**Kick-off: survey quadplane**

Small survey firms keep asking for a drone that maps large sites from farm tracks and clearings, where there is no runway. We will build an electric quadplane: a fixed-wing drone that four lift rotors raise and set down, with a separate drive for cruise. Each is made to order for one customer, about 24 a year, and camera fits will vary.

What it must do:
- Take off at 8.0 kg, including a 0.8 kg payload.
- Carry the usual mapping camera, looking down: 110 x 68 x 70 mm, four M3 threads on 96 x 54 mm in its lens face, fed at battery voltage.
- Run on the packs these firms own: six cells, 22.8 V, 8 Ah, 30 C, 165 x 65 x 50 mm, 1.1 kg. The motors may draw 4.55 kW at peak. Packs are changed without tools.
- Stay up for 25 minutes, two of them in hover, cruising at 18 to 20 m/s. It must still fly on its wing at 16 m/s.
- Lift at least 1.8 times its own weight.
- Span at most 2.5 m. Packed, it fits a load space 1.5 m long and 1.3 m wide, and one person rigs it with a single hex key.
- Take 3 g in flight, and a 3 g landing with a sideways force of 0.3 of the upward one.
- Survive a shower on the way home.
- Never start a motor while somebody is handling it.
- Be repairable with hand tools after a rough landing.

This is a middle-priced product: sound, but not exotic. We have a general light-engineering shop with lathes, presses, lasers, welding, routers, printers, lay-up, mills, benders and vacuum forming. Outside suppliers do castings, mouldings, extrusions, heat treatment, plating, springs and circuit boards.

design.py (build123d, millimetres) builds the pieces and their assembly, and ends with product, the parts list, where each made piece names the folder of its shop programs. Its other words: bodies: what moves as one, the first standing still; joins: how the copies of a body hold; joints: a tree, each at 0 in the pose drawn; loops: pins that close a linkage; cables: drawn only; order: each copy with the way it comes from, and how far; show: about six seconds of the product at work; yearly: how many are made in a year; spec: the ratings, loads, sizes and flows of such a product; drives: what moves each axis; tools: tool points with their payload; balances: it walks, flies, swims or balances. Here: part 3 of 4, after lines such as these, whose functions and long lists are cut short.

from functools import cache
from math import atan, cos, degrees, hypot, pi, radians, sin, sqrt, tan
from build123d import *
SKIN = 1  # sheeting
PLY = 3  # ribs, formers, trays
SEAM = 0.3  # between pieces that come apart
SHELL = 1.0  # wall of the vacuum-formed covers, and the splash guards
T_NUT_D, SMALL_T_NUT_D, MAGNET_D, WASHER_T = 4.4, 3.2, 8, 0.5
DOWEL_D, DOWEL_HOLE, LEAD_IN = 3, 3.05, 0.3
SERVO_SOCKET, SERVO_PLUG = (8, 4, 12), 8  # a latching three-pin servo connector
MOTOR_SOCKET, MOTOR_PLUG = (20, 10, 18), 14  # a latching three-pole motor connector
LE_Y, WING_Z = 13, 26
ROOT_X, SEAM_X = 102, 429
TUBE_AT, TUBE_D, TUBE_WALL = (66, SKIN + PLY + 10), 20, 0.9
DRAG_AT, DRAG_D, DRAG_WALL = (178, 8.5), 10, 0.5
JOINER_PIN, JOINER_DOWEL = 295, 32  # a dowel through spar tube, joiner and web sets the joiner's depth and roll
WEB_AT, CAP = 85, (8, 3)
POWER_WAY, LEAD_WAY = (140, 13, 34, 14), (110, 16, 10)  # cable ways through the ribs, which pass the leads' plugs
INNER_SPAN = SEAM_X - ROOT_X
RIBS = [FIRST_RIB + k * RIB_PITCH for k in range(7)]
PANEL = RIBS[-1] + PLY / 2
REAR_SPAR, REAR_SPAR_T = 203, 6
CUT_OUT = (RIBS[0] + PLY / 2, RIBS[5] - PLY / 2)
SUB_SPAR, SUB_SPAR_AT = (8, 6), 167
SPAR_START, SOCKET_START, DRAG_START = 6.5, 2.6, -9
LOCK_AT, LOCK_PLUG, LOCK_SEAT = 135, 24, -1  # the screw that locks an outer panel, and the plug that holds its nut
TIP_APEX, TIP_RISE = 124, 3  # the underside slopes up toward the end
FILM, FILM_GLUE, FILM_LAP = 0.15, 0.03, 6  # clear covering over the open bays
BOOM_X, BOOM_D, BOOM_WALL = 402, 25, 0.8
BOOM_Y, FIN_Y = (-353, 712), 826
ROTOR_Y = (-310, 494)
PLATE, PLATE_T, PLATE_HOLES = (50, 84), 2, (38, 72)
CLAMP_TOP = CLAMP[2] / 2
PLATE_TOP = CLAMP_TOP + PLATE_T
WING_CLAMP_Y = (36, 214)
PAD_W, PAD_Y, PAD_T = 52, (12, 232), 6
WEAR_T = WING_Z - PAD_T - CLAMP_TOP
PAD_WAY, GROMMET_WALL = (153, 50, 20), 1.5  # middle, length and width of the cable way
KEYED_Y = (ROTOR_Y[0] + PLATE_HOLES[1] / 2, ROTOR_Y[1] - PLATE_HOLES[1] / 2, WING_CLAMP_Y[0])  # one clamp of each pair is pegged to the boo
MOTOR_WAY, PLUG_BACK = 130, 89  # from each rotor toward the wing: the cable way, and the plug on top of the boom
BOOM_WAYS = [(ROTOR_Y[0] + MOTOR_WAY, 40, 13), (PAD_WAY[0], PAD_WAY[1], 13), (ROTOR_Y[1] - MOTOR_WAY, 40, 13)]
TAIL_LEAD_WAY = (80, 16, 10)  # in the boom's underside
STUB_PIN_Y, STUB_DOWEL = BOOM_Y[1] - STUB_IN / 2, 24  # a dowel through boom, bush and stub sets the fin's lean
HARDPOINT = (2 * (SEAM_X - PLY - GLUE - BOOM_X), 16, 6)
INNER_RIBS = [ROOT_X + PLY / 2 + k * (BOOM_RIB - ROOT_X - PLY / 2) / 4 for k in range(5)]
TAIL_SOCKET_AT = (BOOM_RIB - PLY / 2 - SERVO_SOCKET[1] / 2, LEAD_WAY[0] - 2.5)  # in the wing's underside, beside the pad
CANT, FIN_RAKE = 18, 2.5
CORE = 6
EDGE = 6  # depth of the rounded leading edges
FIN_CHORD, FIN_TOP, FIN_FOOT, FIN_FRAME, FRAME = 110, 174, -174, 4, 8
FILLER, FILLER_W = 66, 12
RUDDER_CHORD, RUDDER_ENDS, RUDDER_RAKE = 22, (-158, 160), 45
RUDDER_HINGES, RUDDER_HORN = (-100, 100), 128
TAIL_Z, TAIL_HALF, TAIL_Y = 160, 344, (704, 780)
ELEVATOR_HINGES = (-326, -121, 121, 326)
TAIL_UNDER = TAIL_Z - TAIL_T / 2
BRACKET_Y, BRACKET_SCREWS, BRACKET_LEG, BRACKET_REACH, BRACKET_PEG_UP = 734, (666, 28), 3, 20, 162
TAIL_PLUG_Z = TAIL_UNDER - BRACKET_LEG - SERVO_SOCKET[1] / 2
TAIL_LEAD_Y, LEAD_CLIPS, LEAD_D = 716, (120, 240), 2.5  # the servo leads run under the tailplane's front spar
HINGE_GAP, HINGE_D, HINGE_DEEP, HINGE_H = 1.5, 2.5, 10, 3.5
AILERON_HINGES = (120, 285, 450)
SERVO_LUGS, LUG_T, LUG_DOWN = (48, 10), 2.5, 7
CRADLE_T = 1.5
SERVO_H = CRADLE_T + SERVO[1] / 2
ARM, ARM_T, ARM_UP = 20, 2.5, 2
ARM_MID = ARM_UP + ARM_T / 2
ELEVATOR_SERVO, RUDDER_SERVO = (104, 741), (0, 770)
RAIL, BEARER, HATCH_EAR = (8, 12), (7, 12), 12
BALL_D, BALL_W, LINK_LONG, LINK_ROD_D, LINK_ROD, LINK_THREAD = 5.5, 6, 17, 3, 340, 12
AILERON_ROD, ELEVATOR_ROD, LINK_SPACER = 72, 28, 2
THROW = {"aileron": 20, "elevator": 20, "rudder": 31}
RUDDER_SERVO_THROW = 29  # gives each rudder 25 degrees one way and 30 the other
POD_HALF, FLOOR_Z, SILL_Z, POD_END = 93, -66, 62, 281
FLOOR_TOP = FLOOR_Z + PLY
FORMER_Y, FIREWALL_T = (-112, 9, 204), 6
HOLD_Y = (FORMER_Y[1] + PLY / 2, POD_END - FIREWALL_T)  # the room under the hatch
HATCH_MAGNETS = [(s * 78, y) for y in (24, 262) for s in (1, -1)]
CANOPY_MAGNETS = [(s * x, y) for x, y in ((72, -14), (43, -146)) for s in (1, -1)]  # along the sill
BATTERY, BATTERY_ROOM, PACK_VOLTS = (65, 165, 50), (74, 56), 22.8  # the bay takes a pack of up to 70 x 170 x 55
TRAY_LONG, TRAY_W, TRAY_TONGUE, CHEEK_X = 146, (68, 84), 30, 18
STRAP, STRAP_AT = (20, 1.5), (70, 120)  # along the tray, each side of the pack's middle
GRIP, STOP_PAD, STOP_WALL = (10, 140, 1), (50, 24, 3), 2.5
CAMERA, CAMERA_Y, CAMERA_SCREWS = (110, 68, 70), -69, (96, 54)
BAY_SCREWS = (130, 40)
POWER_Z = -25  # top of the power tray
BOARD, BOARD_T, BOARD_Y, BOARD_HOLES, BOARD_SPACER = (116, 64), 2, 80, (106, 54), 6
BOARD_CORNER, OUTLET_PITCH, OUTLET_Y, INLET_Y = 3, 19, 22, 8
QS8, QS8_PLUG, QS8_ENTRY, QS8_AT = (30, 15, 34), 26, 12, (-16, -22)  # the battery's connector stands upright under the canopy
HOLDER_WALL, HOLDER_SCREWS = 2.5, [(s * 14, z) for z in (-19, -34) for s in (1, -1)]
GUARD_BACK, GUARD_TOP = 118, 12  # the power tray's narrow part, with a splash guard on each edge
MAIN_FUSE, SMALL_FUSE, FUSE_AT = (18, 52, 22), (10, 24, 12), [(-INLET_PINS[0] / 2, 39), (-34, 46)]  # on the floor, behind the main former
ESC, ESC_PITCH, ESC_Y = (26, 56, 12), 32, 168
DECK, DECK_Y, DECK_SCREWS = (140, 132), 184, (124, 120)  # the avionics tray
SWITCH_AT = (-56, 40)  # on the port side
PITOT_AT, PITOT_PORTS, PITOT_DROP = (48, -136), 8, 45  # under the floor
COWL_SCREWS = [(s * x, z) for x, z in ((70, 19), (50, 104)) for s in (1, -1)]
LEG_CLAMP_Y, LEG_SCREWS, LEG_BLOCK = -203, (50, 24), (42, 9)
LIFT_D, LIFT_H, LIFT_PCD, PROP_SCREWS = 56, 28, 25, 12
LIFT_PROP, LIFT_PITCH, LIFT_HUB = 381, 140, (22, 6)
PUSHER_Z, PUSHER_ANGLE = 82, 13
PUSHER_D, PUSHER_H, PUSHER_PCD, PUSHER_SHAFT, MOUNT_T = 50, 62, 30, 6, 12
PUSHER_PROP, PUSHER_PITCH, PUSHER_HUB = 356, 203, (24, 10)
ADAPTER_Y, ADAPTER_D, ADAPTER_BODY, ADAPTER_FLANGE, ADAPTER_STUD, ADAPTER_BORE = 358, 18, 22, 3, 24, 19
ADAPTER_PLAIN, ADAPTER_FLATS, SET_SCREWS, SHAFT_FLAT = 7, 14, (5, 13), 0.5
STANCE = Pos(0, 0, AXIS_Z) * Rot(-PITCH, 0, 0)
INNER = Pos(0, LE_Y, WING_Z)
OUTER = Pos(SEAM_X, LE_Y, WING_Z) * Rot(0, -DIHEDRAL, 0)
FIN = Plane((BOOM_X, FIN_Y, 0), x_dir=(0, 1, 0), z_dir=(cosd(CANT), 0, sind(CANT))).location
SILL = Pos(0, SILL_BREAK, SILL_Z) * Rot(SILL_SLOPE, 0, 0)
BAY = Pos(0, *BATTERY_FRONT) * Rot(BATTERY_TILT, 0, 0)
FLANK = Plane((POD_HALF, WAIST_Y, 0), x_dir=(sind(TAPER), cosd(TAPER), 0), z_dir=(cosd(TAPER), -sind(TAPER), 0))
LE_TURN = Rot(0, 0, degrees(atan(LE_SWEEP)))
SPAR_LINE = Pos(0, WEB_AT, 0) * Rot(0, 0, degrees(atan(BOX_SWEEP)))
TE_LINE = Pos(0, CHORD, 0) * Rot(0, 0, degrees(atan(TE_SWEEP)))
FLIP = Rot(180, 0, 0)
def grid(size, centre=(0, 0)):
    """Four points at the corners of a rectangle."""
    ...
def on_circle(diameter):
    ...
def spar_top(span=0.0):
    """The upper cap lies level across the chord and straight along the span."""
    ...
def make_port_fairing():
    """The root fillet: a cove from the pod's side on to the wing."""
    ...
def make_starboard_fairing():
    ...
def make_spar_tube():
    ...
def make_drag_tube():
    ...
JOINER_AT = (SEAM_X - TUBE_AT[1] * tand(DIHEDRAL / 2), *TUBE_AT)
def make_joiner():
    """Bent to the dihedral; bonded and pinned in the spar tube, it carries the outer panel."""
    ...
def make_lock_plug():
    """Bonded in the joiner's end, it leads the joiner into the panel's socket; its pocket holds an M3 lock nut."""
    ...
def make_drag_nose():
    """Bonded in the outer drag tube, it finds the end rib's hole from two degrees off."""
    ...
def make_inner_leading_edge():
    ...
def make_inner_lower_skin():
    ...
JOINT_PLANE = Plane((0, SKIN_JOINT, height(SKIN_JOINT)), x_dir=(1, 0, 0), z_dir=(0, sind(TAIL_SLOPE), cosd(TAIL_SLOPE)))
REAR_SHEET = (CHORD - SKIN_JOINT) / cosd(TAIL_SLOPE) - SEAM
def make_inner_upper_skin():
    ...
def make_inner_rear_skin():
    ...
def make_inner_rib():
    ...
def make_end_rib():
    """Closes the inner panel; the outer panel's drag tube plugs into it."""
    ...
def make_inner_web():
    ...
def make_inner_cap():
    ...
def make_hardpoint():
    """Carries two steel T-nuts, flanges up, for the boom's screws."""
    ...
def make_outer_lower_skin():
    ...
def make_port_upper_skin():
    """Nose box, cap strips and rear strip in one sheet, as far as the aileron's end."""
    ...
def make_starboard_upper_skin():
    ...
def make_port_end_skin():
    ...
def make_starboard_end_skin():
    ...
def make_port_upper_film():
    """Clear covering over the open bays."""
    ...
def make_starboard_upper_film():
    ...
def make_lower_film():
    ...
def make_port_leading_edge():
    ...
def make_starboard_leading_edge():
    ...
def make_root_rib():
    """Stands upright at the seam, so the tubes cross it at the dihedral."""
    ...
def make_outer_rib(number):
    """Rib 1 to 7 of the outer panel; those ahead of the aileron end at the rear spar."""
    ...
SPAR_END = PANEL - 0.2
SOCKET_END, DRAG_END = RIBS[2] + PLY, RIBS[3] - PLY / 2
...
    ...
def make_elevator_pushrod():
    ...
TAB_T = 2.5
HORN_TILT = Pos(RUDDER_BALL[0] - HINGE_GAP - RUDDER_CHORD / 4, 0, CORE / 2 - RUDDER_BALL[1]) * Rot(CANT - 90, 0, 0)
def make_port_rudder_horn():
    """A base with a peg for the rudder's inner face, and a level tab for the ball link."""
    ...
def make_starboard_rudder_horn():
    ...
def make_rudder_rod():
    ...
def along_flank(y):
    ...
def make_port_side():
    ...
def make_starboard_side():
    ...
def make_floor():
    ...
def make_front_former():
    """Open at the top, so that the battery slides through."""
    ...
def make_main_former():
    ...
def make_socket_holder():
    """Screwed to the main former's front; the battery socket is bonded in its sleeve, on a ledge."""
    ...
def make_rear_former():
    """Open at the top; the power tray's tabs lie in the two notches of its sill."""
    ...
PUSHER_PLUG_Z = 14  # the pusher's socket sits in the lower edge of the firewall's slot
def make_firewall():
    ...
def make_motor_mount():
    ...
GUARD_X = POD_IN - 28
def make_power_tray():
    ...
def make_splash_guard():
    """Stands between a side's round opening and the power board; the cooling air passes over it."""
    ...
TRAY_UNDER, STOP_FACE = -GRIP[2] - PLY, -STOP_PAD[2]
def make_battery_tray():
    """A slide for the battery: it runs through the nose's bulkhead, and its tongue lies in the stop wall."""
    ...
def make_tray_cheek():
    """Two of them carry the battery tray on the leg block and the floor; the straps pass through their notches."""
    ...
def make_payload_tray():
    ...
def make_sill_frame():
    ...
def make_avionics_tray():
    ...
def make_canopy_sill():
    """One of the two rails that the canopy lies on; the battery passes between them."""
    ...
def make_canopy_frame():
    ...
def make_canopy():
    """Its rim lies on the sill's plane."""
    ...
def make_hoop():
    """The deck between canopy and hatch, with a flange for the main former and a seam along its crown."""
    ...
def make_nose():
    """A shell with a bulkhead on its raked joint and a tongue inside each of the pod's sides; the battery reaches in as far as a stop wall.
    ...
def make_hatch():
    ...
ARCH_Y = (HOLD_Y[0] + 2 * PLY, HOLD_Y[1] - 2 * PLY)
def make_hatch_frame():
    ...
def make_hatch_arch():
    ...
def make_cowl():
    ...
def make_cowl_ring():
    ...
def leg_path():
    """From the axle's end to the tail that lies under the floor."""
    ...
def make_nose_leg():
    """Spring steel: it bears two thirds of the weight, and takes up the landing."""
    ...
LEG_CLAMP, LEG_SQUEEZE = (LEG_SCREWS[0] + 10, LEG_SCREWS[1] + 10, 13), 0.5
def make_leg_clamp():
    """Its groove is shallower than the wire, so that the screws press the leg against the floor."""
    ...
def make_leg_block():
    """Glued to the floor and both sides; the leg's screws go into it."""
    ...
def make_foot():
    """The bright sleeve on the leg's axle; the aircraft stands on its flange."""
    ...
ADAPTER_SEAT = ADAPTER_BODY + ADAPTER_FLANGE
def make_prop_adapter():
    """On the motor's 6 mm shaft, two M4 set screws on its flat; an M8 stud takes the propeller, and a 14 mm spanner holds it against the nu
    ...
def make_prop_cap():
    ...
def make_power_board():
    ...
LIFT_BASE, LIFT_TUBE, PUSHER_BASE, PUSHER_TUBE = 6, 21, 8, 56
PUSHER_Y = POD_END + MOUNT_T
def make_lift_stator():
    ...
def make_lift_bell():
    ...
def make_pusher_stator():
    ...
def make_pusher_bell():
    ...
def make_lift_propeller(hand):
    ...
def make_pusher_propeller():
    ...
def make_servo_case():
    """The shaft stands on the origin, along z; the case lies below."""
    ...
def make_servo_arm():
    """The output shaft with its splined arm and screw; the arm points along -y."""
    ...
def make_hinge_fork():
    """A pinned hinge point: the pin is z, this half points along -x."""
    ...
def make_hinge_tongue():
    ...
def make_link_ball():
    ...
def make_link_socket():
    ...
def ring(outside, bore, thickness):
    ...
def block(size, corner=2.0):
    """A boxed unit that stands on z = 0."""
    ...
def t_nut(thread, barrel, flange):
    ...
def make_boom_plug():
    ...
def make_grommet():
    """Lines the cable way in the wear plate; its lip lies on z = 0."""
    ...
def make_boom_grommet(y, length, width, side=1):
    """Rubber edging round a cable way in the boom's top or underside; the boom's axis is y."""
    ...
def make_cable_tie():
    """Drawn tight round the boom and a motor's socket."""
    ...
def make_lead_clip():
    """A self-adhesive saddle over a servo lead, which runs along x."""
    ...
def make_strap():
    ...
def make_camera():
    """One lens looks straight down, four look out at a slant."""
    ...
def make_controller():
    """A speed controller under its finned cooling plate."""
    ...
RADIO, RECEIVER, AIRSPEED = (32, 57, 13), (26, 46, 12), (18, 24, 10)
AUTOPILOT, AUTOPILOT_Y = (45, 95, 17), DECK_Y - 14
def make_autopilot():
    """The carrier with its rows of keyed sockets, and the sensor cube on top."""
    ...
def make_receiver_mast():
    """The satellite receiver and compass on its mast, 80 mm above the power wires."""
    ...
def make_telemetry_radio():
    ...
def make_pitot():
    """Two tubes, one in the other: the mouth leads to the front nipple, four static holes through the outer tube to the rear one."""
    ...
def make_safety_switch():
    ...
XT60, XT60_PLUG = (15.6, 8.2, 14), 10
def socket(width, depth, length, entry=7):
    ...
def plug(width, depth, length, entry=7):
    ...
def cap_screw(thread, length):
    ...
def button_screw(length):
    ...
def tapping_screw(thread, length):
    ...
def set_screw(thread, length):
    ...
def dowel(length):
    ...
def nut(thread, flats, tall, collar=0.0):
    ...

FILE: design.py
# ================================================================ where the pieces go
# Each list holds the port copies first, then their starboard twins.


def twin(place, even):
    """The place of a copy's image on the other side; even names the axis across which the piece is symmetric, or was mirrored."""
    plane = Plane(place)
    image = lambda v, flip: Vector(-v.X, v.Y, v.Z) * (-1 if flip else 1)
    return Plane(image(plane.origin, False), x_dir=image(plane.x_dir, even == "x"), z_dir=image(plane.z_dir, even == "z")).location


def both(*places, even="z"):
    return [*places, *(twin(place, even) for place in places)]


def copies(piece, places):
    return [STANCE * place * piece for place in places]


def across(x):
    """A rib or side plate at x."""
    return Plane.YZ.offset(x).location


def athwart(y):
    """A former or web at y."""
    return Plane.XZ.offset(-y).location


def facing(origin, z_dir, x_dir):
    return Plane(origin, x_dir=x_dir, z_dir=z_dir).location


INNER_MID = ROOT_X + INNER_SPAN / 2
INNER_CAPS = [INNER * Pos(INNER_MID - PLY / 2, WEB_AT, h) for h in (SKIN + CAP[1] / 2, spar_top() - CAP[1] / 2)]
SPAR_MID = (SPAR_START + SPAR_END) / 2
OUTER_CAPS = [OUTER * SPAR_LINE * Pos(SPAR_MID, 0, SKIN + CAP[1] / 2),
              OUTER * SPAR_LINE * Pos(SPAR_MID, 0, spar_top(SPAR_MID) - CAP[1] / 2) * Rot(0, degrees(atan((spar_top() - spar_top(PANEL)) / PANEL)), 0)]
WING_TIP = OUTER * Pos(PANEL, 0, 0) * Rot(0, -TIP_RISE, 0)
PANEL_LOCK = OUTER * Pos(LOCK_AT, TUBE_AT[0], 0)
LOCK_PLUGS = both(PANEL_LOCK * Pos(0, 0, TUBE_AT[1]), even="y")

BOOM = Pos(BOOM_X, 0, 0)
PLATES = [BOOM * Pos(0, y, 0) for y in ROTOR_Y]
PLATE_CLAMPS = [plate * Pos(0, s * PLATE_HOLES[1] / 2, 0) for plate in PLATES for s in (-1, 1)]
WING_CLAMPS = [BOOM * Pos(0, y, 0) for y in WING_CLAMP_Y]
CLAMPS = PLATE_CLAMPS + WING_CLAMPS
CLAMP_HALVES = [*(clamp for clamp in CLAMPS if clamp.position.Y not in KEYED_Y), *(clamp * FLIP for clamp in CLAMPS)]  # three upper ones, then all the lower ones
CLAMP_SCREWS = [Pos(s * PLATE_HOLES[0] / 2, 0, 0) for s in (1, -1)]
MOTORS = both(*(plate * Pos(0, 0, PLATE_TOP) for plate in PLATES), even="x")
BELLS = [motor * Rot(0, 0, 90) for motor in MOTORS]  # the propellers are parked along the booms
HANDS = (-1, 1, 1, -1)  # diagonal rotors turn the same way
INWARD = (1, -1, 1, -1)  # along y, from each rotor toward the wing
MOTOR_TIES = [Pos(motor.position.X, motor.position.Y + way * (PLUG_BACK + MOTOR_SOCKET[2] / 2), 0) for motor, way in zip(MOTORS, INWARD)]
MOTOR_PLUGS = [*(tie * facing((0, way * MOTOR_SOCKET[2] / 2, (BOOM_D + MOTOR_SOCKET[1]) / 2), (0, -way, 0), (1, 0, 0)) for tie, way in zip(MOTOR_TIES, INWARD)),
               facing((0, POD_END - MOTOR_SOCKET[2], PUSHER_PLUG_Z), (0, 1, 0), (1, 0, 0))]
WING_SOCKETS = both(INNER * Pos(0, *LEAD_WAY[:2]) * across(SEAM_X - SERVO_SOCKET[2]), even="y")
# Tail sockets: under the wing to port and starboard, then on the port and the starboard bracket.
TAIL_SOCKETS = [*both(INNER * facing((*TAIL_SOCKET_AT, SERVO_SOCKET[2] - 5), (0, 0, -1), (0, 1, 0)), even="y"),
                *both(facing((fin_inside(TAIL_UNDER) - BRACKET_REACH + SERVO_SOCKET[2], BRACKET_Y, TAIL_PLUG_Z), (-1, 0, 0), (0, 1, 0)), even="y")]
ROTORS = ("port front rotor", "port rear rotor", "starboard front rotor", "starboard rear rotor")

PUSHER = facing((0, PUSHER_Y, PUSHER_Z), (0, 1, 0), (1, 0, 0))
SPINNER = PUSHER * Rot(0, 0, PUSHER_ANGLE)
ADAPTER = SPINNER * Pos(0, 0, ADAPTER_Y - PUSHER_Y)

AILERON_AXIS = OUTER * Pos(0, AILERON_HINGE, HINGE_H)
ELEVATOR = Pos(0, ELEVATOR_HINGE + HINGE_GAP, TAIL_Z - HINGE_H)
RUDDER = FIN * Pos(2 * HINGE_GAP, 0, 0)
HINGES = [*both(*(AILERON_AXIS * across(x) for x in AILERON_HINGES)),
          *(Pos(0, ELEVATOR_HINGE, TAIL_Z) * across(x) for x in ELEVATOR_HINGES),
          *both(*(FIN * Pos(HINGE_GAP, v, 0) * Rot(90, 0, 0) for v in RUDDER_HINGES))]

# Servos: port aileron, starboard aileron, elevator, rudders.
SERVOS = [*both(OUTER * WING_SERVO, even="y"), Pos(0, ELEVATOR_SERVO[1], TAIL_UNDER - SERVO_H) * across(ELEVATOR_SERVO[0]), facing((*RUDDER_SERVO, TAIL_UNDER - SERVO_H), (0, 1, 0), (-1, 0, 0))]
SERVO_ARMS = [*both(OUTER * WING_SERVO, even="x"), *SERVOS[2:]]
CRADLES = [servo * CRADLE_SEAT * Rot(0, 0, turn) for servo, turn in zip(SERVOS, (0, 180, 180, 180))]
ARM_EYES = [arm * Pos(0, -ARM, ARM_MID) for arm in SERVO_ARMS]
HORNS = [*both(OUTER * Pos(AILERON_HORN_X, AILERON_HINGE + HINGE_GAP, 0), even="x"), ELEVATOR * Pos(ELEVATOR_HORN_X, 0, 0)]
HORN_EYES = [Location((horn * Pos(0, -HINGE_GAP, HINGE_H - ARM)).position, arm.orientation) for horn, arm in zip(HORNS, ARM_EYES)]
FLAP_EYES = [eye for pair in zip(ARM_EYES, HORN_EYES) for eye in pair]

RUDDER_HORNS = both(RUDDER * Pos(RUDDER_CHORD / 4, RUDDER_HORN, -CORE / 2), even="x")
HORN_TABS = both(RUDDER_HORNS[0] * HORN_TILT, even="x")
STACK = (ARM_T + BALL_W) / 2
# Balls: at the rudder servo's arm to port and starboard, at the port and the starboard rudder, then at arm and horn of each aileron and the elevator.
# The starboard link runs aft past the arm, so its ball stands on a spacer.
BALLS = [ARM_EYES[3] * Pos(0, 0, STACK), ARM_EYES[3] * Pos(0, 0, -STACK - LINK_SPACER), *(place * Pos(0, 0, STACK) for place in HORN_TABS + FLAP_EYES)]
ROD_ENDS = [(0, 2), (1, 3), (4, 5), (6, 7), (8, 9)]  # the two balls of each rod
FAR_BALL = {a: b for pair in ROD_ENDS for a, b in (pair, pair[::-1])}


def link(ball, far):
    axis, way = Plane(ball).z_dir, (far.position - ball.position).normalized()
    return facing(ball.position, axis - way * axis.dot(way), way)


LINKS = [link(ball, BALLS[FAR_BALL[k]]) for k, ball in enumerate(BALLS)]
LINK_RODS = [LINKS[a] * Pos((BALLS[b].position - BALLS[a].position).length / 2, 0, 0) for a, b in ROD_ENDS]
LINK_SCREWS = [BALLS[0] * Pos(0, 0, BALL_W / 2), *(tab * Pos(0, 0, -TAB_T / 2) * FLIP for tab in HORN_TABS), *(ball * Pos(0, 0, BALL_W / 2) for ball in BALLS[4:])]
LINK_NUTS = [BALLS[1] * Pos(0, 0, -BALL_W / 2) * FLIP, *(ball * Pos(0, 0, BALL_W / 2) for ball in BALLS[2:4]), *(eye * Pos(0, 0, -ARM_T / 2) * FLIP for eye in FLAP_EYES)]

BOARD_Z = POWER_Z + BOARD_SPACER
OUTLETS = [Pos(k * OUTLET_PITCH, BOARD_Y + OUTLET_Y, BOARD_Z + BOARD_T) for k in (2, 1, 0, -1, -2)]
INLET = Pos(0, *QS8_AT)
CONTROLLERS = [Pos(k * ESC_PITCH, ESC_Y, POWER_Z) for k in (2, 1, 0, -1, -2)]  # port rear, port front, pusher, starboard front, starboard rear
DECK_TOP = SILL_Z + PLY
PAD_FOAM = 3
MAST_AT = (48, 152)  # midway between the hatch's magnets, for the compass


def on_flank(y, z):
    """On the inside of the port side, under the canopy; y runs aft, z inward."""
    return FLANK.location * Pos(along_flank(y), z, -PLY) * FLIP * Rot(0, 0, -90)


# The radios and the airspeed sensor lie forward, for the balance
RADIO_AT, RECEIVER_AT, AIRSPEED_AT = twin(on_flank(-45, 35.5), "x"), on_flank(-86, 31), on_flank(-132, 22)
COWL_RING_Y = POD_END + PLY / 2
SWITCH = FLANK.location * Pos(along_flank(SWITCH_AT[0]), SWITCH_AT[1], 0)
T_NUTS = [*(Pos(x, y, FLOOR_TOP) for x, y in grid(BAY_SCREWS, (0, CAMERA_Y))), *(Pos(x, y, POWER_Z - PLY) * FLIP for x, y in grid(BOARD_HOLES, (0, BOARD_Y))),
          *(Pos(x, y, SILL_Z - PLY) * FLIP for x, y in grid(DECK_SCREWS, (0, DECK_Y))), *(Pos(x, COWL_RING_Y + PLY / 2, z) * Rot(-90, 0, 0) for x, z in COWL_SCREWS),
          *both(*(clamp * hole * Pos(0, 0, WING_Z + SKIN + HARDPOINT[2]) for clamp in WING_CLAMPS for hole in CLAMP_SCREWS), even="x")]
MAGNETS = [*(Pos(x, y, z) for z in (SILL_Z - PLY, SILL_Z) for x, y in HATCH_MAGNETS), *(SILL * Pos(x, y, z) for z in (-PLY, 0) for x, y in CANOPY_MAGNETS)]

if __name__ == "__main__":
    assembly = Compound(children=[
        STANCE * make_floor(),  # Floor-1
        STANCE * make_port_side(),  # Port side-1
        STANCE * make_starboard_side(),  # Starboard side-1
        STANCE * athwart(FORMER_Y[0]) * make_front_former(),  # Front former-1
        STANCE * athwart(FORMER_Y[1]) * make_main_former(),  # Main former-1
        STANCE * athwart(FORMER_Y[2]) * make_rear_former(),  # Rear former-1
        STANCE * athwart(POD_END - FIREWALL_T / 2) * make_firewall(),  # Firewall-1
        STANCE * Pos(0, 0, PUSHER_Z) * athwart(POD_END + MOUNT_T / 2) * make_motor_mount(),  # Motor mount-1
        STANCE * Pos(0, 0, POWER_Z - PLY / 2) * make_power_tray(),  # Power tray-1
        *copies(make_splash_guard(), both(Pos(0, (HOLD_Y[0] + GUARD_BACK) / 2, (FLOOR_TOP + GUARD_TOP) / 2) * across(GUARD_X + SHELL / 2))),  # Splash guard
        STANCE * make_socket_holder(),  # Socket holder-1
        *copies(tapping_screw(2.9, 9.5), [Pos(x, HOLD_Y[0], z) * Rot(-90, 0, 0) for x, z in HOLDER_SCREWS]),  # Holder screw
        STANCE * BAY * Pos(0, 0, TRAY_UNDER + PLY / 2) * make_battery_tray(),  # Battery tray-1
        *copies(make_tray_cheek(), both(across(CHEEK_X))),  # Tray cheek
        *copies(block(GRIP, 1), both(BAY * Pos(CHEEK_X + GRIP[0] / 2, TRAY_LONG - GRIP[1] / 2, -GRIP[2]), even="x")),  # Grip strip
        STANCE * BAY * Pos(0, 0, STOP_PAD[1] / 2 + 2) * athwart(0) * block(STOP_PAD),  # Stop pad-1
        STANCE * Pos(0, CAMERA_Y, FLOOR_Z - PLY / 2) * make_payload_tray(),  # Payload tray-1
        STANCE * Pos(0, DECK_Y, SILL_Z + PLY / 2) * make_avionics_tray(),  # Avionics tray-1
        STANCE * Pos(0, 0, SILL_Z - PLY / 2) * make_sill_frame(),  # Sill frame-1
        *copies(make_canopy_sill(), both(SILL * Pos(0, 0, -PLY / 2))),  # Canopy sill
        STANCE * make_nose(),  # Nose-1
        STANCE * make_hoop(),  # Deck hoop-1
        STANCE * SILL * make_canopy(),  # Canopy-1
        STANCE * SILL * Pos(0, 0, PLY / 2) * make_canopy_frame(),  # Canopy frame-1
        STANCE * make_hatch(),  # Hatch-1
        STANCE * Pos(0, 0, SILL_Z + PLY / 2) * make_hatch_frame(),  # Hatch frame-1
        *copies(make_hatch_arch(), [athwart(y) for y in ARCH_Y]),  # Hatch arch
        STANCE * make_cowl(),  # Cowl-1
        STANCE * athwart(COWL_RING_Y) * make_cowl_ring(),  # Cowl ring-1
        *copies(ring(MAGNET_D, 0, PLY), MAGNETS),  # Magnet
        *copies(t_nut(3, T_NUT_D, 9.5), T_NUTS),  # T-nut
        *copies(button_screw(8), [Pos(x, y, FLOOR_Z - PLY) * FLIP for x, y in grid(BAY_SCREWS, (0, CAMERA_Y)) + grid(CAMERA_SCREWS, (0, CAMERA_Y))]),  # Bay screw
        *copies(button_screw(8), [Pos(x, y, DECK_TOP) for x, y in grid(DECK_SCREWS, (0, DECK_Y))]),  # Tray screw
        *copies(cap_screw(3, 12), [Pos(x, POD_END - FIREWALL_T, z) * Rot(90, 0, 0) for x, z in COWL_SCREWS]),  # Cowl screw
        STANCE * make_nose_leg(),  # Nose leg-1
        STANCE * facing(leg_path()[0], (1, 0, 0), (0, 1, 0)) * make_foot(),  # Foot-1
        STANCE * Pos(0, LEG_CLAMP_Y, FLOOR_Z - LEG_SQUEEZE) * make_leg_clamp(),  # Leg clamp-1
        STANCE * Pos(0, 0, FLOOR_TOP + LEG_BLOCK[1] / 2) * make_leg_block(),  # Leg block-1

        *copies(tapping_screw(2.9, 25), [Pos(x, y, FLOOR_Z - LEG_SQUEEZE - LEG_CLAMP[2]) * FLIP for x, y in grid(LEG_SCREWS, (0, LEG_CLAMP_Y))]),  # Leg screw

        STANCE * INNER * Pos(0, *TUBE_AT) * make_spar_tube(),  # Spar tube-1
        STANCE * INNER * Pos(0, *DRAG_AT) * make_drag_tube(),  # Drag tube-1
        *copies(make_joiner(), both(INNER * Pos(JOINER_AT), even="y")),  # Joiner
        *copies(dowel(JOINER_DOWEL), both(INNER * Pos(JOINER_PIN, 0, TUBE_AT[1]) * athwart(WEB_AT + PLY / 2 + 0.5), even="x")),  # Joiner dowel
        STANCE * INNER * Pos(POD_HALF, 0, 0) * make_port_fairing(),  # Port fairing-1
        STANCE * INNER * Pos(-POD_HALF, 0, 0) * make_starboard_fairing(),  # Starboard fairing-1
        *copies(make_inner_lower_skin(), both(INNER * Pos(0, 0, SKIN / 2))),  # Inner lower skin
        *copies(make_inner_upper_skin(), both(INNER * Pos(INNER_MID, 0, 0), even="x")),  # Inner upper skin
        *copies(make_inner_rear_skin(), both(INNER * JOINT_PLANE.location * Pos(INNER_MID, SEAM + REAR_SHEET / 2, -SKIN / 2))),  # Inner rear skin
        *copies(make_inner_leading_edge(), both(INNER * Pos(INNER_MID, 0, 0), even="x")),  # Inner leading edge
        *copies(make_inner_rib(), both(*(INNER * across(x) for x in INNER_RIBS))),  # Inner rib
        *copies(make_end_rib(), both(INNER * across(SEAM_X - PLY / 2))),  # End rib
        *copies(make_inner_web(), both(INNER * athwart(WEB_AT))),  # Inner web
        *copies(make_inner_cap(), both(*INNER_CAPS)),  # Inner cap
        *copies(make_hardpoint(), both(*(clamp * Pos(0, 0, WING_Z + SKIN + HARDPOINT[2] / 2) for clamp in WING_CLAMPS), even="x")),  # Hardpoint
        *copies(make_outer_lower_skin(), both(OUTER * Pos(0, 0, SKIN / 2))),  # Outer lower skin
        STANCE * OUTER * make_port_upper_skin(),  # Port upper skin-1
        STANCE * twin(OUTER, "x") * make_starboard_upper_skin(),  # Starboard upper skin-1
        STANCE * OUTER * make_port_end_skin(),  # Port end skin-1
        STANCE * twin(OUTER, "x") * make_starboard_end_skin(),  # Starboard end skin-1
        STANCE * OUTER * make_port_upper_film(),  # Port upper film-1
        STANCE * twin(OUTER, "x") * make_starboard_upper_film(),  # Starboard upper film-1
        *copies(make_lower_film(), both(OUTER * Pos(0, 0, -FILM / 2))),  # Lower film
        STANCE * OUTER * LE_TURN * make_port_leading_edge(),  # Port leading edge-1
        STANCE * twin(OUTER * LE_TURN, "x") * make_starboard_leading_edge(),  # Starboard leading edge-1
        *copies(make_root_rib(), both(INNER * across(SEAM_X + SEAM + PLY / 2))),  # Root rib
        *copies(make_outer_rib(1), both(OUTER * across(RIBS[0]))),  # Rib A
        *copies(make_outer_rib(2), both(OUTER * across(RIBS[1]))),  # Rib B
        *copies(make_outer_rib(3), both(OUTER * across(RIBS[2]))),  # Rib C
        *copies(make_outer_rib(4), both(OUTER * across(RIBS[3]))),  # Rib D
        *copies(make_outer_rib(5), both(OUTER * across(RIBS[4]))),  # Rib E
        *copies(make_outer_rib(6), both(OUTER * across(RIBS[5]))),  # Rib F
        *copies(make_outer_rib(7), both(OUTER * across(RIBS[6]))),  # Rib G
        *copies(make_outer_web(), both(OUTER * SPAR_LINE * athwart(0))),  # Outer web
        *copies(make_outer_cap(), both(*OUTER_CAPS)),  # Outer cap
        *copies(make_socket(), both(OUTER * Pos((SOCKET_START + SOCKET_END) / 2, *TUBE_AT), even="y")),  # Joiner socket
        *copies(make_lock_block(), both(PANEL_LOCK * Pos(0, 0, SKIN + PLY / 2))),  # Lock block
        *copies(make_lock_plug(), LOCK_PLUGS),  # Lock plug
        *copies(nut(3, 5.5, 2.4, 1.6), [place * Pos(0, 0, LOCK_SEAT) for place in LOCK_PLUGS]),  # Lock nut
        *copies(button_screw(20), both(PANEL_LOCK * FLIP, even="x")),  # Lock screw
        *copies(make_outer_drag_tube(), both(OUTER * Pos((DRAG_START + DRAG_END) / 2, *DRAG_AT))),  # Outer drag tube
        *copies(make_drag_nose(), both(OUTER * Pos(DRAG_START, *DRAG_AT) * Rot(0, 0, 180))),  # Drag tube nose
        *copies(make_sub_spar(), both(OUTER * Pos((CUT_OUT[0] + DRAG_END) / 2, SUB_SPAR_AT, SKIN + SUB_SPAR[1] / 2))),  # Sub-spar
        *copies(make_rear_spar(), both(OUTER * athwart(REAR_SPAR - REAR_SPAR_T / 2))),  # Rear spar
        *copies(make_servo_rail(), both(OUTER * Pos(RAIL_X, sum(RAIL_ENDS) / 2, CRADLE_T + RAIL[1] / 2) * Rot(0, 0, 90))),  # Servo rail
        *copies(make_servo_bearer(), both(OUTER * Pos(sum(BEARER_ENDS) / 2, BEARER_AT, CRADLE_T + BEARER[1] / 2))),  # Servo bearer
        *copies(t_nut(2, SMALL_T_NUT_D, BEARER[0]), both(*(OUTER * Pos(*hole, CRADLE_T + RAIL[1]) for hole in HATCH_SCREWS), even="x")),  # Hatch nut
        *copies(cap_screw(2, 16), both(*(OUTER * Pos(*hole, 0) * FLIP for hole in HATCH_SCREWS), even="x")),  # Hatch screw
        STANCE * WING_TIP * make_port_tip(),  # Port tip-1
        STANCE * twin(WING_TIP, "x") * make_starboard_tip(),  # Starboard tip-1
        STANCE * OUTER * TE_LINE * make_port_aileron(),  # Port aileron-1
        STANCE * twin(OUTER * TE_LINE, "x") * make_starboard_aileron(),  # Starboard aileron-1
        *copies(socket(*SERVO_SOCKET), WING_SOCKETS),  # Wing socket
        *copies(plug(*SERVO_SOCKET[:2], SERVO_PLUG), [place * Pos(0, 0, SERVO_SOCKET[2]) for place in WING_SOCKETS]),  # Aileron plug
        *copies(socket(*SERVO_SOCKET), TAIL_SOCKETS),  # Tail socket
        *copies(plug(*SERVO_SOCKET[:2], SERVO_PLUG), [place * Pos(0, 0, SERVO_SOCKET[2]) for place in TAIL_SOCKETS]),  # Tail plug

        *copies(make_boom(), both(BOOM, even="x")),  # Boom
        *copies(make_stub_bush(), both(BOOM * Pos(0, BOOM_Y[1], 0) * Rot(-90, 0, 0), even="x")),  # Stub bush
        *copies(make_fin_stub(), both(BOOM * Pos(0, FIN_Y, 0) * Rot(0, -CANT, 0), even="x")),  # Fin stub
        *copies(dowel(STUB_DOWEL), both(BOOM * Pos(0, STUB_PIN_Y, -BOOM_D / 2), even="x")),  # Stub dowel
        *copies(make_boom_plug(), both(BOOM * athwart(BOOM_Y[0]), even="x")),  # Boom plug
        *copies(make_boom_pad(), both(BOOM * Pos(0, 0, WING_Z - PAD_T / 2))),  # Boom pad
        *copies(make_wear_plate(), both(BOOM * Pos(0, 0, CLAMP_TOP + WEAR_T / 2))),  # Wear plate
        *copies(make_grommet(), both(BOOM * Pos(0, PAD_WAY[0], CLAMP_TOP), even="x")),  # Cable grommet
        *copies(make_boom_grommet(*BOOM_WAYS[1]), both(BOOM * Pos(0, BOOM_WAYS[1][0], 0), even="x")),  # Boom grommet
        *copies(make_boom_grommet(*BOOM_WAYS[0]), both(*(BOOM * Pos(0, way[0], 0) for way in BOOM_WAYS[::2]), even="x")),  # Motor grommet
        *copies(make_boom_grommet(*TAIL_LEAD_WAY, -1), both(BOOM * Pos(0, TAIL_LEAD_WAY[0], 0), even="x")),  # Lead grommet
        *copies(socket(*MOTOR_SOCKET), MOTOR_PLUGS),  # Motor socket
        *copies(plug(*MOTOR_SOCKET[:2], MOTOR_PLUG), [place * Pos(0, 0, MOTOR_SOCKET[2]) for place in MOTOR_PLUGS]),  # Motor plug
        *copies(make_cable_tie(), MOTOR_TIES),  # Cable tie
        *copies(make_boom_clamp(), both(*CLAMP_HALVES, even="x")),  # Boom clamp
        *copies(make_keyed_clamp(), both(*(BOOM * Pos(0, y, 0) for y in KEYED_Y), even="x")),  # Keyed clamp
        *copies(ring(7, 3.2, WASHER_T), both(*(clamp * hole * Pos(0, 0, -CLAMP_TOP) * FLIP for clamp in CLAMPS for hole in CLAMP_SCREWS), even="x")),  # Clamp washer
        *copies(cap_screw(3, 50), both(*(clamp * hole * Pos(0, 0, -CLAMP_TOP - WASHER_T) * FLIP for clamp in WING_CLAMPS for hole in CLAMP_SCREWS), even="x")),  # Boom screw
        *copies(cap_screw(3, 40), both(*(clamp * hole * Pos(0, 0, PLATE_TOP) for clamp in PLATE_CLAMPS for hole in CLAMP_SCREWS), even="x")),  # Plate screw
        *copies(nut(3, 5.5, 2.4, 1.6), both(*(clamp * hole * Pos(0, 0, -CLAMP_TOP - WASHER_T) * FLIP for clamp in PLATE_CLAMPS for hole in CLAMP_SCREWS), even="x")),  # Plate nut
        *copies(make_motor_plate(), [motor * Pos(0, 0, -PLATE_T / 2) for motor in MOTORS]),  # Motor plate
        *copies(make_lift_stator(), MOTORS),  # Lift stator
        *copies(make_lift_bell(), BELLS),  # Lift bell
        *copies(button_screw(6), [motor * Pos(x, y, -PLATE_T) * FLIP for motor in MOTORS for x, y in on_circle(LIFT_PCD)]),  # Motor screw
        *copies(make_lift_propeller(1), [top * Pos(0, 0, LIFT_H + LIFT_HUB[1] / 2) for top, hand in zip(BELLS, HANDS) if hand > 0]),  # Lift propeller CCW
        *copies(make_lift_propeller(-1), [top * Pos(0, 0, LIFT_H + LIFT_HUB[1] / 2) for top, hand in zip(BELLS, HANDS) if hand < 0]),  # Lift propeller CW
        *copies(make_prop_cap(), [top * Pos(0, 0, LIFT_H + LIFT_HUB[1] + PLATE_T / 2) for top in BELLS]),  # Propeller cap
        *copies(button_screw(12), [top * Pos(s * PROP_SCREWS / 2, 0, LIFT_H + LIFT_HUB[1] + PLATE_T) for top in BELLS for s in (1, -1)]),  # Propeller screw

        STANCE * PUSHER * make_pusher_stator(),  # Pusher stator-1
        STANCE * SPINNER * make_pusher_bell(),  # Pusher bell-1
        *copies(ring(9, 4.3, 0.8), [PUSHER * Pos(x, y, -MOUNT_T - FIREWALL_T) * FLIP for x, y in on_circle(PUSHER_PCD)]),  # Pusher washer
        *copies(cap_screw(4, 25), [PUSHER * Pos(x, y, -MOUNT_T - FIREWALL_T - 0.8) * FLIP for x, y in on_circle(PUSHER_PCD)]),  # Pusher screw
        STANCE * ADAPTER * make_prop_adapter(),  # Propeller adapter-1
        *copies(set_screw(4, 6), [ADAPTER * Pos(0, PUSHER_SHAFT / 2 - SHAFT_FLAT + 6, z) * Rot(-90, 0, 0) for z in SET_SCREWS]),  # Set screw
        STANCE * ADAPTER * Pos(0, 0, ADAPTER_SEAT + PUSHER_HUB[1] / 2) * FLIP * make_pusher_propeller(),  # Pusher propeller-1
        STANCE * ADAPTER * Pos(0, 0, ADAPTER_SEAT + PUSHER_HUB[1]) * ring(16, 8.4, 1.6),  # Propeller washer-1
        STANCE * ADAPTER * Pos(0, 0, ADAPTER_SEAT + PUSHER_HUB[1] + 1.6) * nut(8, 13, 6.8, 2.4),  # Propeller nut-1

        *copies(make_fin_core(), both(FIN)),  # Fin core
        *copies(make_fin_outer_skin(), both(FIN * Pos(0, 0, (CORE + SKIN) / 2))),  # Fin outer skin
        *copies(make_fin_inner_skin(), both(FIN * Pos(0, 0, -(CORE + SKIN) / 2))),  # Fin inner skin
        *copies(make_fin_leading_edge(), both(FIN * Pos(fin_front(FIN_FOOT), FIN_FOOT, 0) * Rot(0, 0, FIN_RAKE) * facing((0, 0, 0), (0, 0, -1), (0, 1, 0)))),  # Fin leading edge
        *copies(make_stub_filler(), both(*(FIN * Pos(-FILLER / 2, 0, 0) * turn for turn in (Pos(), FLIP)), even="y")),  # Stub filler
        *copies(make_rudder(), both(RUDDER)),  # Rudder
        STANCE * Pos(0, 0, TAIL_Z) * make_tail_core(),  # Tailplane core-1
        STANCE * Pos(0, 0, TAIL_Z + (CORE + SKIN) / 2) * make_tail_upper_skin(),  # Tailplane upper skin-1
        STANCE * Pos(0, 0, TAIL_Z - (CORE + SKIN) / 2) * make_tail_lower_skin(),  # Tailplane lower skin-1
        STANCE * Pos(0, TAIL_Y[0] + EDGE, TAIL_Z) * make_tail_leading_edge(),  # Tailplane leading edge-1
        STANCE * ELEVATOR * make_elevator(),  # Elevator-1
        *copies(make_tail_bracket(), both(Pos(fin_inside(TAIL_UNDER), BRACKET_Y, TAIL_UNDER), even="y")),  # Tail bracket
        *copies(tapping_screw(2.2, 9.5), [Pos(x, y, TAIL_UNDER - BRACKET_LEG) * FLIP for x, y in BRACKET_HOLES]),  # Bracket screw
        *copies(make_lead_clip(), both(*(Pos(x, TAIL_LEAD_Y, TAIL_UNDER) for x in LEAD_CLIPS), even="x")),  # Lead clip

        *copies(make_hinge_fork(), HINGES),  # Hinge fork
        *copies(make_hinge_tongue(), HINGES),  # Hinge tongue
        STANCE * CRADLES[0] * make_port_servo_hatch(),  # Port servo hatch-1
        STANCE * CRADLES[1] * make_starboard_servo_hatch(),  # Starboard servo hatch-1
        *copies(make_servo_cradle(), CRADLES[2:]),  # Servo cradle
        *copies(make_servo_case(), SERVOS),  # Servo case
        *copies(make_servo_arm(), SERVO_ARMS),  # Servo arm
        *copies(tapping_screw(2.2, 9.5), [servo * Pos(x, y, -LUG_DOWN) for servo in SERVOS for x, y in LUG_HOLES]),  # Servo screw
        *copies(make_horn(), HORNS),  # Horn
        *copies(make_aileron_pushrod(), LINK_RODS[2:4]),  # Aileron pushrod
        STANCE * LINK_RODS[4] * make_elevator_pushrod(),  # Elevator pushrod-1
        STANCE * RUDDER_HORNS[0] * make_port_rudder_horn(),  # Port rudder horn-1
        STANCE * RUDDER_HORNS[1] * make_starboard_rudder_horn(),  # Starboard rudder horn-1
        *copies(make_link_ball(), BALLS),  # Link ball
        *copies(make_link_socket(), LINKS),  # Link socket
        *copies(make_rudder_rod(), LINK_RODS[:2]),  # Rudder rod
        STANCE * BALLS[1] * Pos(0, 0, BALL_W / 2) * ring(4, 2.2, LINK_SPACER),  # Link spacer-1
        STANCE * LINK_SCREWS[0] * cap_screw(2, 20),  # Arm screw-1
        *copies(cap_screw(2, 12), LINK_SCREWS[1:]),  # Horn screw
        *copies(nut(2, 4, 1.6), LINK_NUTS),  # Link nut

        STANCE * BAY * Pos(0, BATTERY[1] / 2, 0) * block(BATTERY, 4),  # Battery-1
        *copies(make_strap(), [BAY * Pos(0, along, (BATTERY[2] + TRAY_UNDER) / 2) for along in STRAP_AT]),  # Battery strap
        STANCE * Pos(0, CAMERA_Y, FLOOR_Z) * make_camera(),  # Camera-1
        STANCE * Pos(0, BOARD_Y, BOARD_Z) * make_power_board(),  # Power board-1
        STANCE * Pos(*FUSE_AT[0], FLOOR_TOP) * block(MAIN_FUSE),  # Main fuse-1
        STANCE * Pos(*FUSE_AT[1], FLOOR_TOP) * block(SMALL_FUSE),  # Avionics fuse-1
        *copies(ring(6, 3.2, BOARD_SPACER), [Pos(x, y, POWER_Z) for x, y in grid(BOARD_HOLES, (0, BOARD_Y))]),  # Board spacer
        *copies(cap_screw(3, 12), [Pos(x, y, BOARD_Z + BOARD_T) for x, y in grid(BOARD_HOLES, (0, BOARD_Y))]),  # Board screw
        *copies(socket(*XT60), OUTLETS),  # Outlet socket
        *copies(plug(*XT60[:2], XT60_PLUG), [outlet * Pos(0, 0, XT60[2]) for outlet in OUTLETS]),  # Controller plug
        STANCE * INLET * socket(*QS8, QS8_ENTRY),  # Battery socket-1
        STANCE * INLET * Pos(0, 0, QS8[2]) * plug(*QS8[:2], QS8_PLUG, QS8_ENTRY),  # Battery plug-1
        *copies(make_controller(), CONTROLLERS[:2] + CONTROLLERS[3:]),  # Lift controller
        STANCE * CONTROLLERS[2] * make_controller(),  # Pusher controller-1
        STANCE * Pos(0, AUTOPILOT_Y, DECK_TOP) * block((40, 80, PAD_FOAM)),  # Autopilot pad-1
        STANCE * Pos(0, AUTOPILOT_Y, DECK_TOP + PAD_FOAM) * make_autopilot(),  # Autopilot-1
        STANCE * Pos(*MAST_AT, DECK_TOP) * make_receiver_mast(),  # Satellite receiver-1
        STANCE * RADIO_AT * make_telemetry_radio(),  # Telemetry radio-1
        STANCE * RECEIVER_AT * block(RECEIVER),  # Control receiver-1
        STANCE * AIRSPEED_AT * block(AIRSPEED),  # Airspeed sensor-1
        STANCE * Pos(*PITOT_AT, FLOOR_Z) * make_pitot(),  # Pitot tube-1
        STANCE * SWITCH * make_safety_switch(),  # Safety switch-1
    ])


# ================================================================ the product


def at(place):
    """A point of the airframe, as it stands on the floor."""
    return [round(v, 4) for v in (STANCE * (place if isinstance(place, Location) else Pos(place))).position]


def way(x, y, z, place=Pos()):
    """A direction in a place's own axes, as it stands on the floor."""
    plane = Plane(STANCE * place)
    return [round(v, 6) for v in (plane.x_dir * x + plane.y_dir * y + plane.z_dir * z).normalized()]


def named(piece, *numbers):
    return [f"{piece}-{n}" for n in numbers]


def share(piece, each, k):
    """The copies of a piece that belong to the k-th of several like assemblies."""
    return named(piece, *range(k * each + 1, (k + 1) * each + 1))


def made(material, finish, *names):
    return {name: {"folder": name.lower().replace(" ", "_").replace("-", "_"), "material": material, "finish": finish} for name in names}


def bought(name, finish, material, grams, **more):
    return {"bought": name, "finish": finish, "material": material, "grams": grams, **more}


def thread(size, start, end, male=False):
    return {"male": male, "d": size, "pitch": {2: 0.4, 3: 0.5, 4: 0.7, 8: 1.25}[size], "from": list(start), "to": list(end)}


def tapped(size, points, start, end):
    return [thread(size, (x, y, start), (x, y, end)) for x, y in points]


def sides(name):
    return f"Port {name}", f"Starboard {name}"


ALUMINIUM = "aluminium 6061-T6"
BALSA, POD_BLUE, TIP_GREEN = "#dcd5cf paint", "#7f9fb8 paint", "#a4d4c0 paint"
OUTER_RIBS = [f"Rib {letter}" for letter in "ABCDEFG"]
LIFT_MOTOR = "brushless outrunner motor 56 mm, 400 rpm/V, 24 V 850 W, IP45"
PUSHER_MOTOR = "brushless outrunner motor 50 mm, 400 rpm/V, 24 V 900 W, 6 mm shaft"
SERVO_UNIT, HINGE_UNIT, LINK_UNIT = "standard analogue servo 5 V 0.29 N m with arm", "pinned nylon hinge point 2.5 mm", "ball link M3 with 2 mm bore"

PIECES = {
    **made("plywood poplar", "maple", "Floor", *sides("side"), "Front former", "Main former", "Rear former", "Firewall", "Motor mount", "Power tray", "Battery tray", "Payload tray", "Avionics tray",
           "Sill frame", "Canopy sill", "Canopy frame", "Hatch frame", "Hatch arch", "Cowl ring", "Leg block", "Inner rib", "End rib", "Root rib", *OUTER_RIBS, "Tray cheek"),
    **made("plywood", "maple", "Inner web", "Outer web", "Lock block", "Boom pad",
           "Fin core", "Tailplane core", "Hardpoint"),
    **made("plywood poplar", BALSA, "Inner lower skin", "Inner upper skin", "Inner rear skin", "Outer lower skin", *sides("upper skin"), *sides("end skin")),
    **made("plywood", BALSA, "Servo rail", "Servo bearer"),
    **made("spruce", BALSA, "Inner leading edge", *sides("leading edge"), *sides("fairing"), "Rear spar", "Tailplane upper skin", "Tailplane leading edge"),
    **made("balsa wood", BALSA, *sides("aileron"), "Elevator", "Rudder"),
    **made("spruce", "spruce", "Inner cap", "Outer cap", "Sub-spar", "Fin outer skin", "Fin inner skin", "Fin leading edge", "Stub filler", "Tailplane lower skin"),
    **made("balsa wood", TIP_GREEN, *sides("tip")),
    **made("PET", "clear", *sides("upper film"), "Lower film"),
    **made("PA12", POD_BLUE, "Nose", "Deck hoop"),
    **made("ABS", POD_BLUE, "Hatch", "Cowl"),
    **made("ABS", "white plastic", "Splash guard"),
    **made("PETG", "#0b0d1c plastic", "Canopy"),
    **made("PA12", "#e2dfc8 plastic", "Boom clamp", "Keyed clamp", "Leg clamp", "Socket holder", "Tail bracket", "Servo cradle", *sides("servo hatch"), "Horn", *sides("rudder horn")),
    **made("PA12", "black plastic", "Stub bush", "Lock plug", "Drag tube nose"),
    **made("PVC", "grey plastic", "Wear plate"),
    **made(ALUMINIUM, "aluminium", "Spar tube", "Drag tube", "Joiner", "Joiner socket", "Outer drag tube", "Propeller adapter", "Foot", "Rudder rod"),
    **made(ALUMINIUM, "#141a30 anodised", "Boom", "Fin stub", "Motor plate", "Propeller cap"),
    **made("spring steel", "blackened steel", "Nose leg"),
    **made("stainless steel 304", "stainless steel", "Aileron pushrod", "Elevator pushrod"),
    **made("FR4", "green", "Power board"),
    "Lift stator": bought(LIFT_MOTOR, "black anodised", "aluminium", 105, threads=tapped(3, on_circle(LIFT_PCD), 0, LIFT_BASE)),
    "Lift bell": bought(LIFT_MOTOR, "black anodised", "aluminium", 65, threads=tapped(3, [(s * PROP_SCREWS / 2, 0) for s in (1, -1)], LIFT_H, LIFT_H - 5.5)),
    "Pusher stator": bought(PUSHER_MOTOR, "black anodised", "aluminium", 230, threads=tapped(4, on_circle(PUSHER_PCD), 0, PUSHER_BASE)),
    "Pusher bell": bought(PUSHER_MOTOR, "aluminium", "aluminium", 140),
    "Lift propeller CCW": bought("carbon propeller 15 x 5.5 inch, CCW", "#1c1d24 plastic", "carbon fibre", 24),
    "Lift propeller CW": bought("carbon propeller 15 x 5.5 inch, CW", "#1c1d24 plastic", "carbon fibre", 24),
    "Pusher propeller": bought("glass-filled nylon propeller 14 x 8 inch, pusher", "#2c3040 plastic", "PA6-GF30", 40),
    "Servo case": bought(SERVO_UNIT, "black plastic", "ABS", 42),
    "Servo arm": bought(SERVO_UNIT, "white plastic", "PA6", 3),
    "Hinge fork": bought(HINGE_UNIT, "white plastic", "PA6", 0.1),
    "Hinge tongue": bought(HINGE_UNIT, "white plastic", "PA6", 0.1),
    "Link ball": bought(LINK_UNIT, "brass", "brass", 0.6),
    "Link socket": bought(LINK_UNIT, "black plastic", "PA6", 0.4, threads=[thread(3, (LINK_LONG, 0, 0), (LINK_LONG - LINK_THREAD, 0, 0))]),
    "Link spacer": bought("brass spacer M2 x 2", "brass", "brass", 0.15),
    "Boom plug": bought("tube end plug 25 x 0.8", "black plastic", "HDPE", 2),
    "Cable grommet": bought("oval cable grommet 50 x 20", "black rubber", "rubber EPDM", 2),
    "Boom grommet": bought("rubber edging ring 50 x 13", "black rubber", "rubber EPDM", 0.5),
    "Motor grommet": bought("rubber edging ring 40 x 13", "black rubber", "rubber EPDM", 0.4),
    "Lead grommet": bought("rubber edging ring 16 x 10", "black rubber", "rubber EPDM", 0.2),
    "Cable tie": {**bought("cable tie 4 x 140", "black plastic", "PA6", 0.5), "flexible": True},
    "Lead clip": bought("self-adhesive cable clip 2.5 mm", "white plastic", "ABS", 0.2),
    "T-nut": bought("T-nut M3", "zinc steel", "steel", 0.8, threads=tapped(3, [(0, 0)], 1, 0.2 - PLY)),
    "Hatch nut": bought("T-nut M2", "zinc steel", "steel", 0.4, threads=tapped(2, [(0, 0)], 1, 0.2 - PLY)),
    "Battery": bought("lithium-polymer battery pack 6S 22.8 V 8000 mAh 30 C with protection board and thermistor", "#14182c plastic", "lithium polymer", 1100),
    "Battery strap": {**bought("hook-and-loop strap 20 mm", "black fabric", "fabric", 5), "flexible": True},
    "Grip strip": bought("self-adhesive rubber strip 10 x 1", "black rubber", "rubber EPDM", 1.6),
    "Stop pad": bought("self-adhesive foam pad 50 x 24 x 3", "grey foam", "foam", 0.4),
    "Camera": bought("five-lens oblique mapping camera 24 V 8 W", "#101114 paint", "aluminium", 800, threads=tapped(3, grid(CAMERA_SCREWS), 0, 8)),
    "Lift controller": bought("brushless speed controller 60 A 33.6 V", "black anodised", "aluminium", 60),
    "Pusher controller": bought("brushless speed controller 75 A 33.6 V", "red anodised", "aluminium", 80),
    "Autopilot": bought("flight controller on its carrier board, 5 V 2.5 W, three inertial units, failsafe processor", "black plastic", "ABS", 75),
    "Autopilot pad": bought("adhesive damping foam pad 80 x 40 x 3", "grey foam", "foam", 1),
    "Satellite receiver": bought("GNSS receiver module with compass and barometer 5 V 0.5 W, on mast", "black plastic", "ABS", 45),
    "Telemetry radio": bought("telemetry radio module 902-928 MHz 5 V 4 W with stub antenna", "blue anodised", "aluminium", 30),
    "Control receiver": bought("16-channel radio receiver module 5 V 0.5 W", "black plastic", "ABS", 17),
    "Airspeed sensor": bought("differential pressure sensor module 5 V 0.02 W", "black plastic", "ABS", 5),
    "Pitot tube": bought("pitot-static probe 6 mm with flange and two nipples", "aluminium", "aluminium", 7),
    "Safety switch": bought("safety push switch with lamp 3.3 V", "red plastic", "ABS", 3),
    **{name: bought("keyed latching 3-pin servo connector socket", "black plastic", "PA6", 0.7) for name in ("Wing socket", "Tail socket")},
    **{name: bought("keyed latching 3-pin servo connector plug", "black plastic", "PA6", 0.5) for name in ("Aileron plug", "Tail plug")},
    "Motor socket": bought("keyed latching three-pole connector socket, 4 mm contacts, 60 A", "black plastic", "PA6", 6),
    "Motor plug": bought("keyed latching three-pole connector plug, 4 mm contacts, 60 A", "black plastic", "PA6", 6),
    "Outlet socket": bought("XT60 connector socket 60 A", "yellow plastic", "PA6", 4),
    "Controller plug": bought("XT60 connector plug 60 A", "yellow plastic", "PA6", 4),
    "Battery socket": bought("QS8 connector socket, 8 mm contacts, 300 A peak, 110 A continuous", "black plastic", "PA6", 22),
    "Battery plug": bought("QS8-S anti-spark connector plug, 8 mm contacts, 300 A peak, 110 A continuous", "black plastic", "PA6", 22),
    "Board spacer": bought("nylon spacer M3 x 6", "white plastic", "PA6", 0.2),
    "Main fuse": bought("bolt-down slow-blow fuse 200 A 32 V in insulated in-line holder", "black plastic", "PA6", 35),
    "Avionics fuse": bought("blade fuse 5 A 32 V in in-line holder", "black plastic", "PA6", 6),
    **{name: {"bought": size} for name, size in {
        "Magnet": "MAGNET 8x3", "Bay screw": "ISO7380 M3x8", "Tray screw": "ISO7380 M3x8", "Lock screw": "ISO7380 M3x20", "Cowl screw": "ISO4762 M3x12", "Board screw": "ISO4762 M3x12",
        "Leg screw": "TAPPING 2.9x25", "Boom screw": "ISO4762 M3x50", "Plate screw": "ISO4762 M3x40", "Plate nut": "ISO10511 M3", "Motor screw": "ISO7380 M3x6", "Propeller screw": "ISO7380 M3x12",
        "Pusher washer": "ISO7089 M4", "Pusher screw": "ISO4762 M4x25", "Set screw": "ISO4026 M4x6", "Propeller washer": "ISO7089 M8", "Propeller nut": "ISO7040 M8",
        "Bracket screw": "TAPPING 2.2x9.5", "Servo screw": "TAPPING 2.2x9.5", "Arm screw": "ISO4762 M2x20", "Horn screw": "ISO4762 M2x12", "Link nut": "ISO4032 M2",
        "Hatch screw": "ISO4762 M2x16", "Clamp washer": "ISO7089 M3", "Lock nut": "ISO10511 M3", "Holder screw": "TAPPING 2.9x9.5",
        "Joiner dowel": f"ISO2338 {DOWEL_D}x{JOINER_DOWEL}", "Stub dowel": f"ISO2338 {DOWEL_D}x{STUB_DOWEL}"}.items()},
}

PIECES["Propeller adapter"]["threads"] = [thread(8, (0, 0, ADAPTER_SEAT + ADAPTER_STUD), (0, 0, ADAPTER_SEAT + ADAPTER_PLAIN), male=True)]

# ---------------------------------------------------------------- what moves
HANDED = ("port", "starboard")
LIFT_PROPS = ("Lift propeller CW-1", "Lift propeller CCW-1", "Lift propeller CCW-2", "Lift propeller CW-2")
# Each surface: its piece, its hinge points, and a place on its hinge line whose z is that line.
SURFACES = {"port aileron": ("Port aileron-1", (1, 2, 3), HINGES[1]), "starboard aileron": ("Starboard aileron-1", (4, 5, 6), HINGES[4]), "elevator": ("Elevator-1", (7, 8, 9, 10), HINGES[7]),
            "port rudder": ("Rudder-1", (11, 12), HINGES[10]), "starboard rudder": ("Rudder-2", (13, 14), HINGES[12])}
FLAPS = list(SURFACES)[:3]
PUSHROD_COPIES = ("Aileron pushrod-1", "Aileron pushrod-2", "Elevator pushrod-1")
SERVO_JOINTS = [f"{name} servo" for name in (*FLAPS, "rudder")]


def hinge(name, on, place, throw=None):
    return {"name": name, "type": "hinge", "on": on, "moves": name, "at": at(place), "axis": way(0, 0, 1, place), **({"range": [-throw, throw]} if throw else {})}


def bolted_ball(n):
    """The n-th ball with the screw and nut that hold it on a horn, or on an aileron's or the elevator's servo arm."""
    return [f"Link ball-{n}", f"Horn screw-{n - 2}", f"Link nut-{n - 1}"]


BODIES = {"airframe": ["Floor-1"], "pusher": ["Pusher bell-1", "Propeller adapter-1", "Set screw-1", "Set screw-2", "Pusher propeller-1", "Propeller washer-1", "Propeller nut-1"],
          "rudder servo": ["Servo arm-4", "Link ball-1", "Link ball-2", "Link spacer-1", "Arm screw-1", "Link nut-1"]}
JOINTS, LOOPS = [hinge("pusher", "airframe", PUSHER), hinge("rudder servo", "airframe", SERVOS[3], RUDDER_SERVO_THROW)], []
DRIVES = [{"joint": "pusher", "by": ["Pusher stator-1", "Pusher bell-1"], "rated": 0.9, "peak": 1.35, "speed": 9100 * 6, "brake": False}]
for k, name in enumerate(ROTORS):
    BODIES[name] = [f"Lift bell-{k + 1}", LIFT_PROPS[k], f"Propeller cap-{k + 1}", *share("Propeller screw", 2, k)]
    JOINTS.append(hinge(name, "airframe", MOTORS[k]))
    DRIVES.append({"joint": name, "by": [f"Lift stator-{k + 1}", f"Lift bell-{k + 1}"], "rated": 0.6, "peak": 0.85, "speed": 8000 * 6, "brake": False})
for name, (copy, points, place) in SURFACES.items():
    BODIES[name] = [copy, *named("Hinge tongue", *points)]
    JOINTS.append(hinge(name, "airframe", place, THROW[name.split()[-1]]))
for k, name in enumerate(FLAPS):
    a, b = ROD_ENDS[k + 2]
    BODIES[name] += [f"Horn-{k + 1}", *bolted_ball(b + 1)]
    BODIES[f"{name} servo"], BODIES[f"{name} rod"] = [f"Servo arm-{k + 1}", *bolted_ball(a + 1)], [PUSHROD_COPIES[k], *named("Link socket", a + 1, b + 1)]
    JOINTS += [hinge(f"{name} servo", "airframe", SERVOS[k], THROW[name.split()[-1]]), hinge(f"{name} rod", f"{name} servo", BALLS[a])]
    LOOPS.append({"between": [f"{name} rod", name], "at": at(BALLS[b]), "axis": way(0, 0, 1, BALLS[a])})
for k, side in enumerate(HANDED):
    BODIES[f"{side} rudder"] += [f"{side.title()} rudder horn-1", *bolted_ball(k + 3)]
    BODIES[f"{side} rudder rod"] = [f"Rudder rod-{k + 1}", *named("Link socket", k + 1, k + 3)]
    JOINTS.append({**hinge(f"{side} rudder rod", "rudder servo", LINKS[k]), "type": "ball", "range": {"tilt": [-20, 20], "lean": [-20, 20], "turn": [-35, 35]}})
    LOOPS.append({"type": "ball", "between": [f"{side} rudder rod", f"{side} rudder"], "at": at(BALLS[k + 2]), "axis": way(0, 0, 1, LINKS[k + 2])})
DRIVES += [{"joint": name, "by": [f"Servo case-{k + 1}", f"Servo arm-{k + 1}"], "rated": 0.15, "peak": 0.29, "speed": 270, "brake": False} for k, name in enumerate(SERVO_JOINTS)]

# ---------------------------------------------------------------- what holds together, and in which order
JOINS = []


def join(how, host, *guests):
    JOINS.extend([guest, host, how] for guest in guests)


def put(names, source=(0, 0, 1), travel=60, place=Pos()):
    return {"put": [names] if isinstance(names, str) else list(names), "from": way(*source, place), "travel": travel}


def routed(names, *moves, place=Pos()):
    return {"put": names, "path": [[round(v * Vector(move).length, 3) for v in way(*move, place)] for move in moves]}


def group(name, first, *steps):
    return {"group": name, "steps": [{"put": [first] if isinstance(first, str) else first}, *steps]}


UP, DOWN, AFT, AHEAD = (0, 0, 1), (0, 0, -1), (0, 1, 0), (0, -1, 0)
WALLS = ("Port side-1", "Starboard side-1")
CONTROLLER_COPIES = [*named("Lift controller", 1, 2), "Pusher controller-1", *named("Lift controller", 3, 4)]

CHEEKS, GUARDS, RAILS = (share(piece, 2, 0) for piece in ("Tray cheek", "Splash guard", "Canopy sill"))
RAIL_MAGNETS = (named("Magnet", 9, 11), named("Magnet", 10, 12))

join("glue", "Floor-1", *WALLS, "Front former-1", "Main former-1", "Leg block-1", "Pitot tube-1", "Main fuse-1", "Avionics fuse-1", *CHEEKS, *GUARDS)
for wall, rail, magnets in zip(WALLS, RAILS, RAIL_MAGNETS):
    join("glue", wall, "Main former-1", "Rear former-1", "Firewall-1", "Sill frame-1", rail, "Leg block-1", "Nose-1", "Spar tube-1", "Drag tube-1")
    join("glue", rail, *magnets)
join("glue", "Main former-1", "Power tray-1", "Deck hoop-1")
join("glue", "Rear former-1", "Power tray-1", "Sill frame-1")
join("glue", "Power tray-1", *GUARDS)
for host in ("Battery tray-1", "Front former-1", "Leg block-1"):
    join("glue", host, *CHEEKS)
join("glue", "Battery tray-1", *share("Grip strip", 2, 0))
join("glue", "Nose-1", "Battery tray-1", "Stop pad-1")
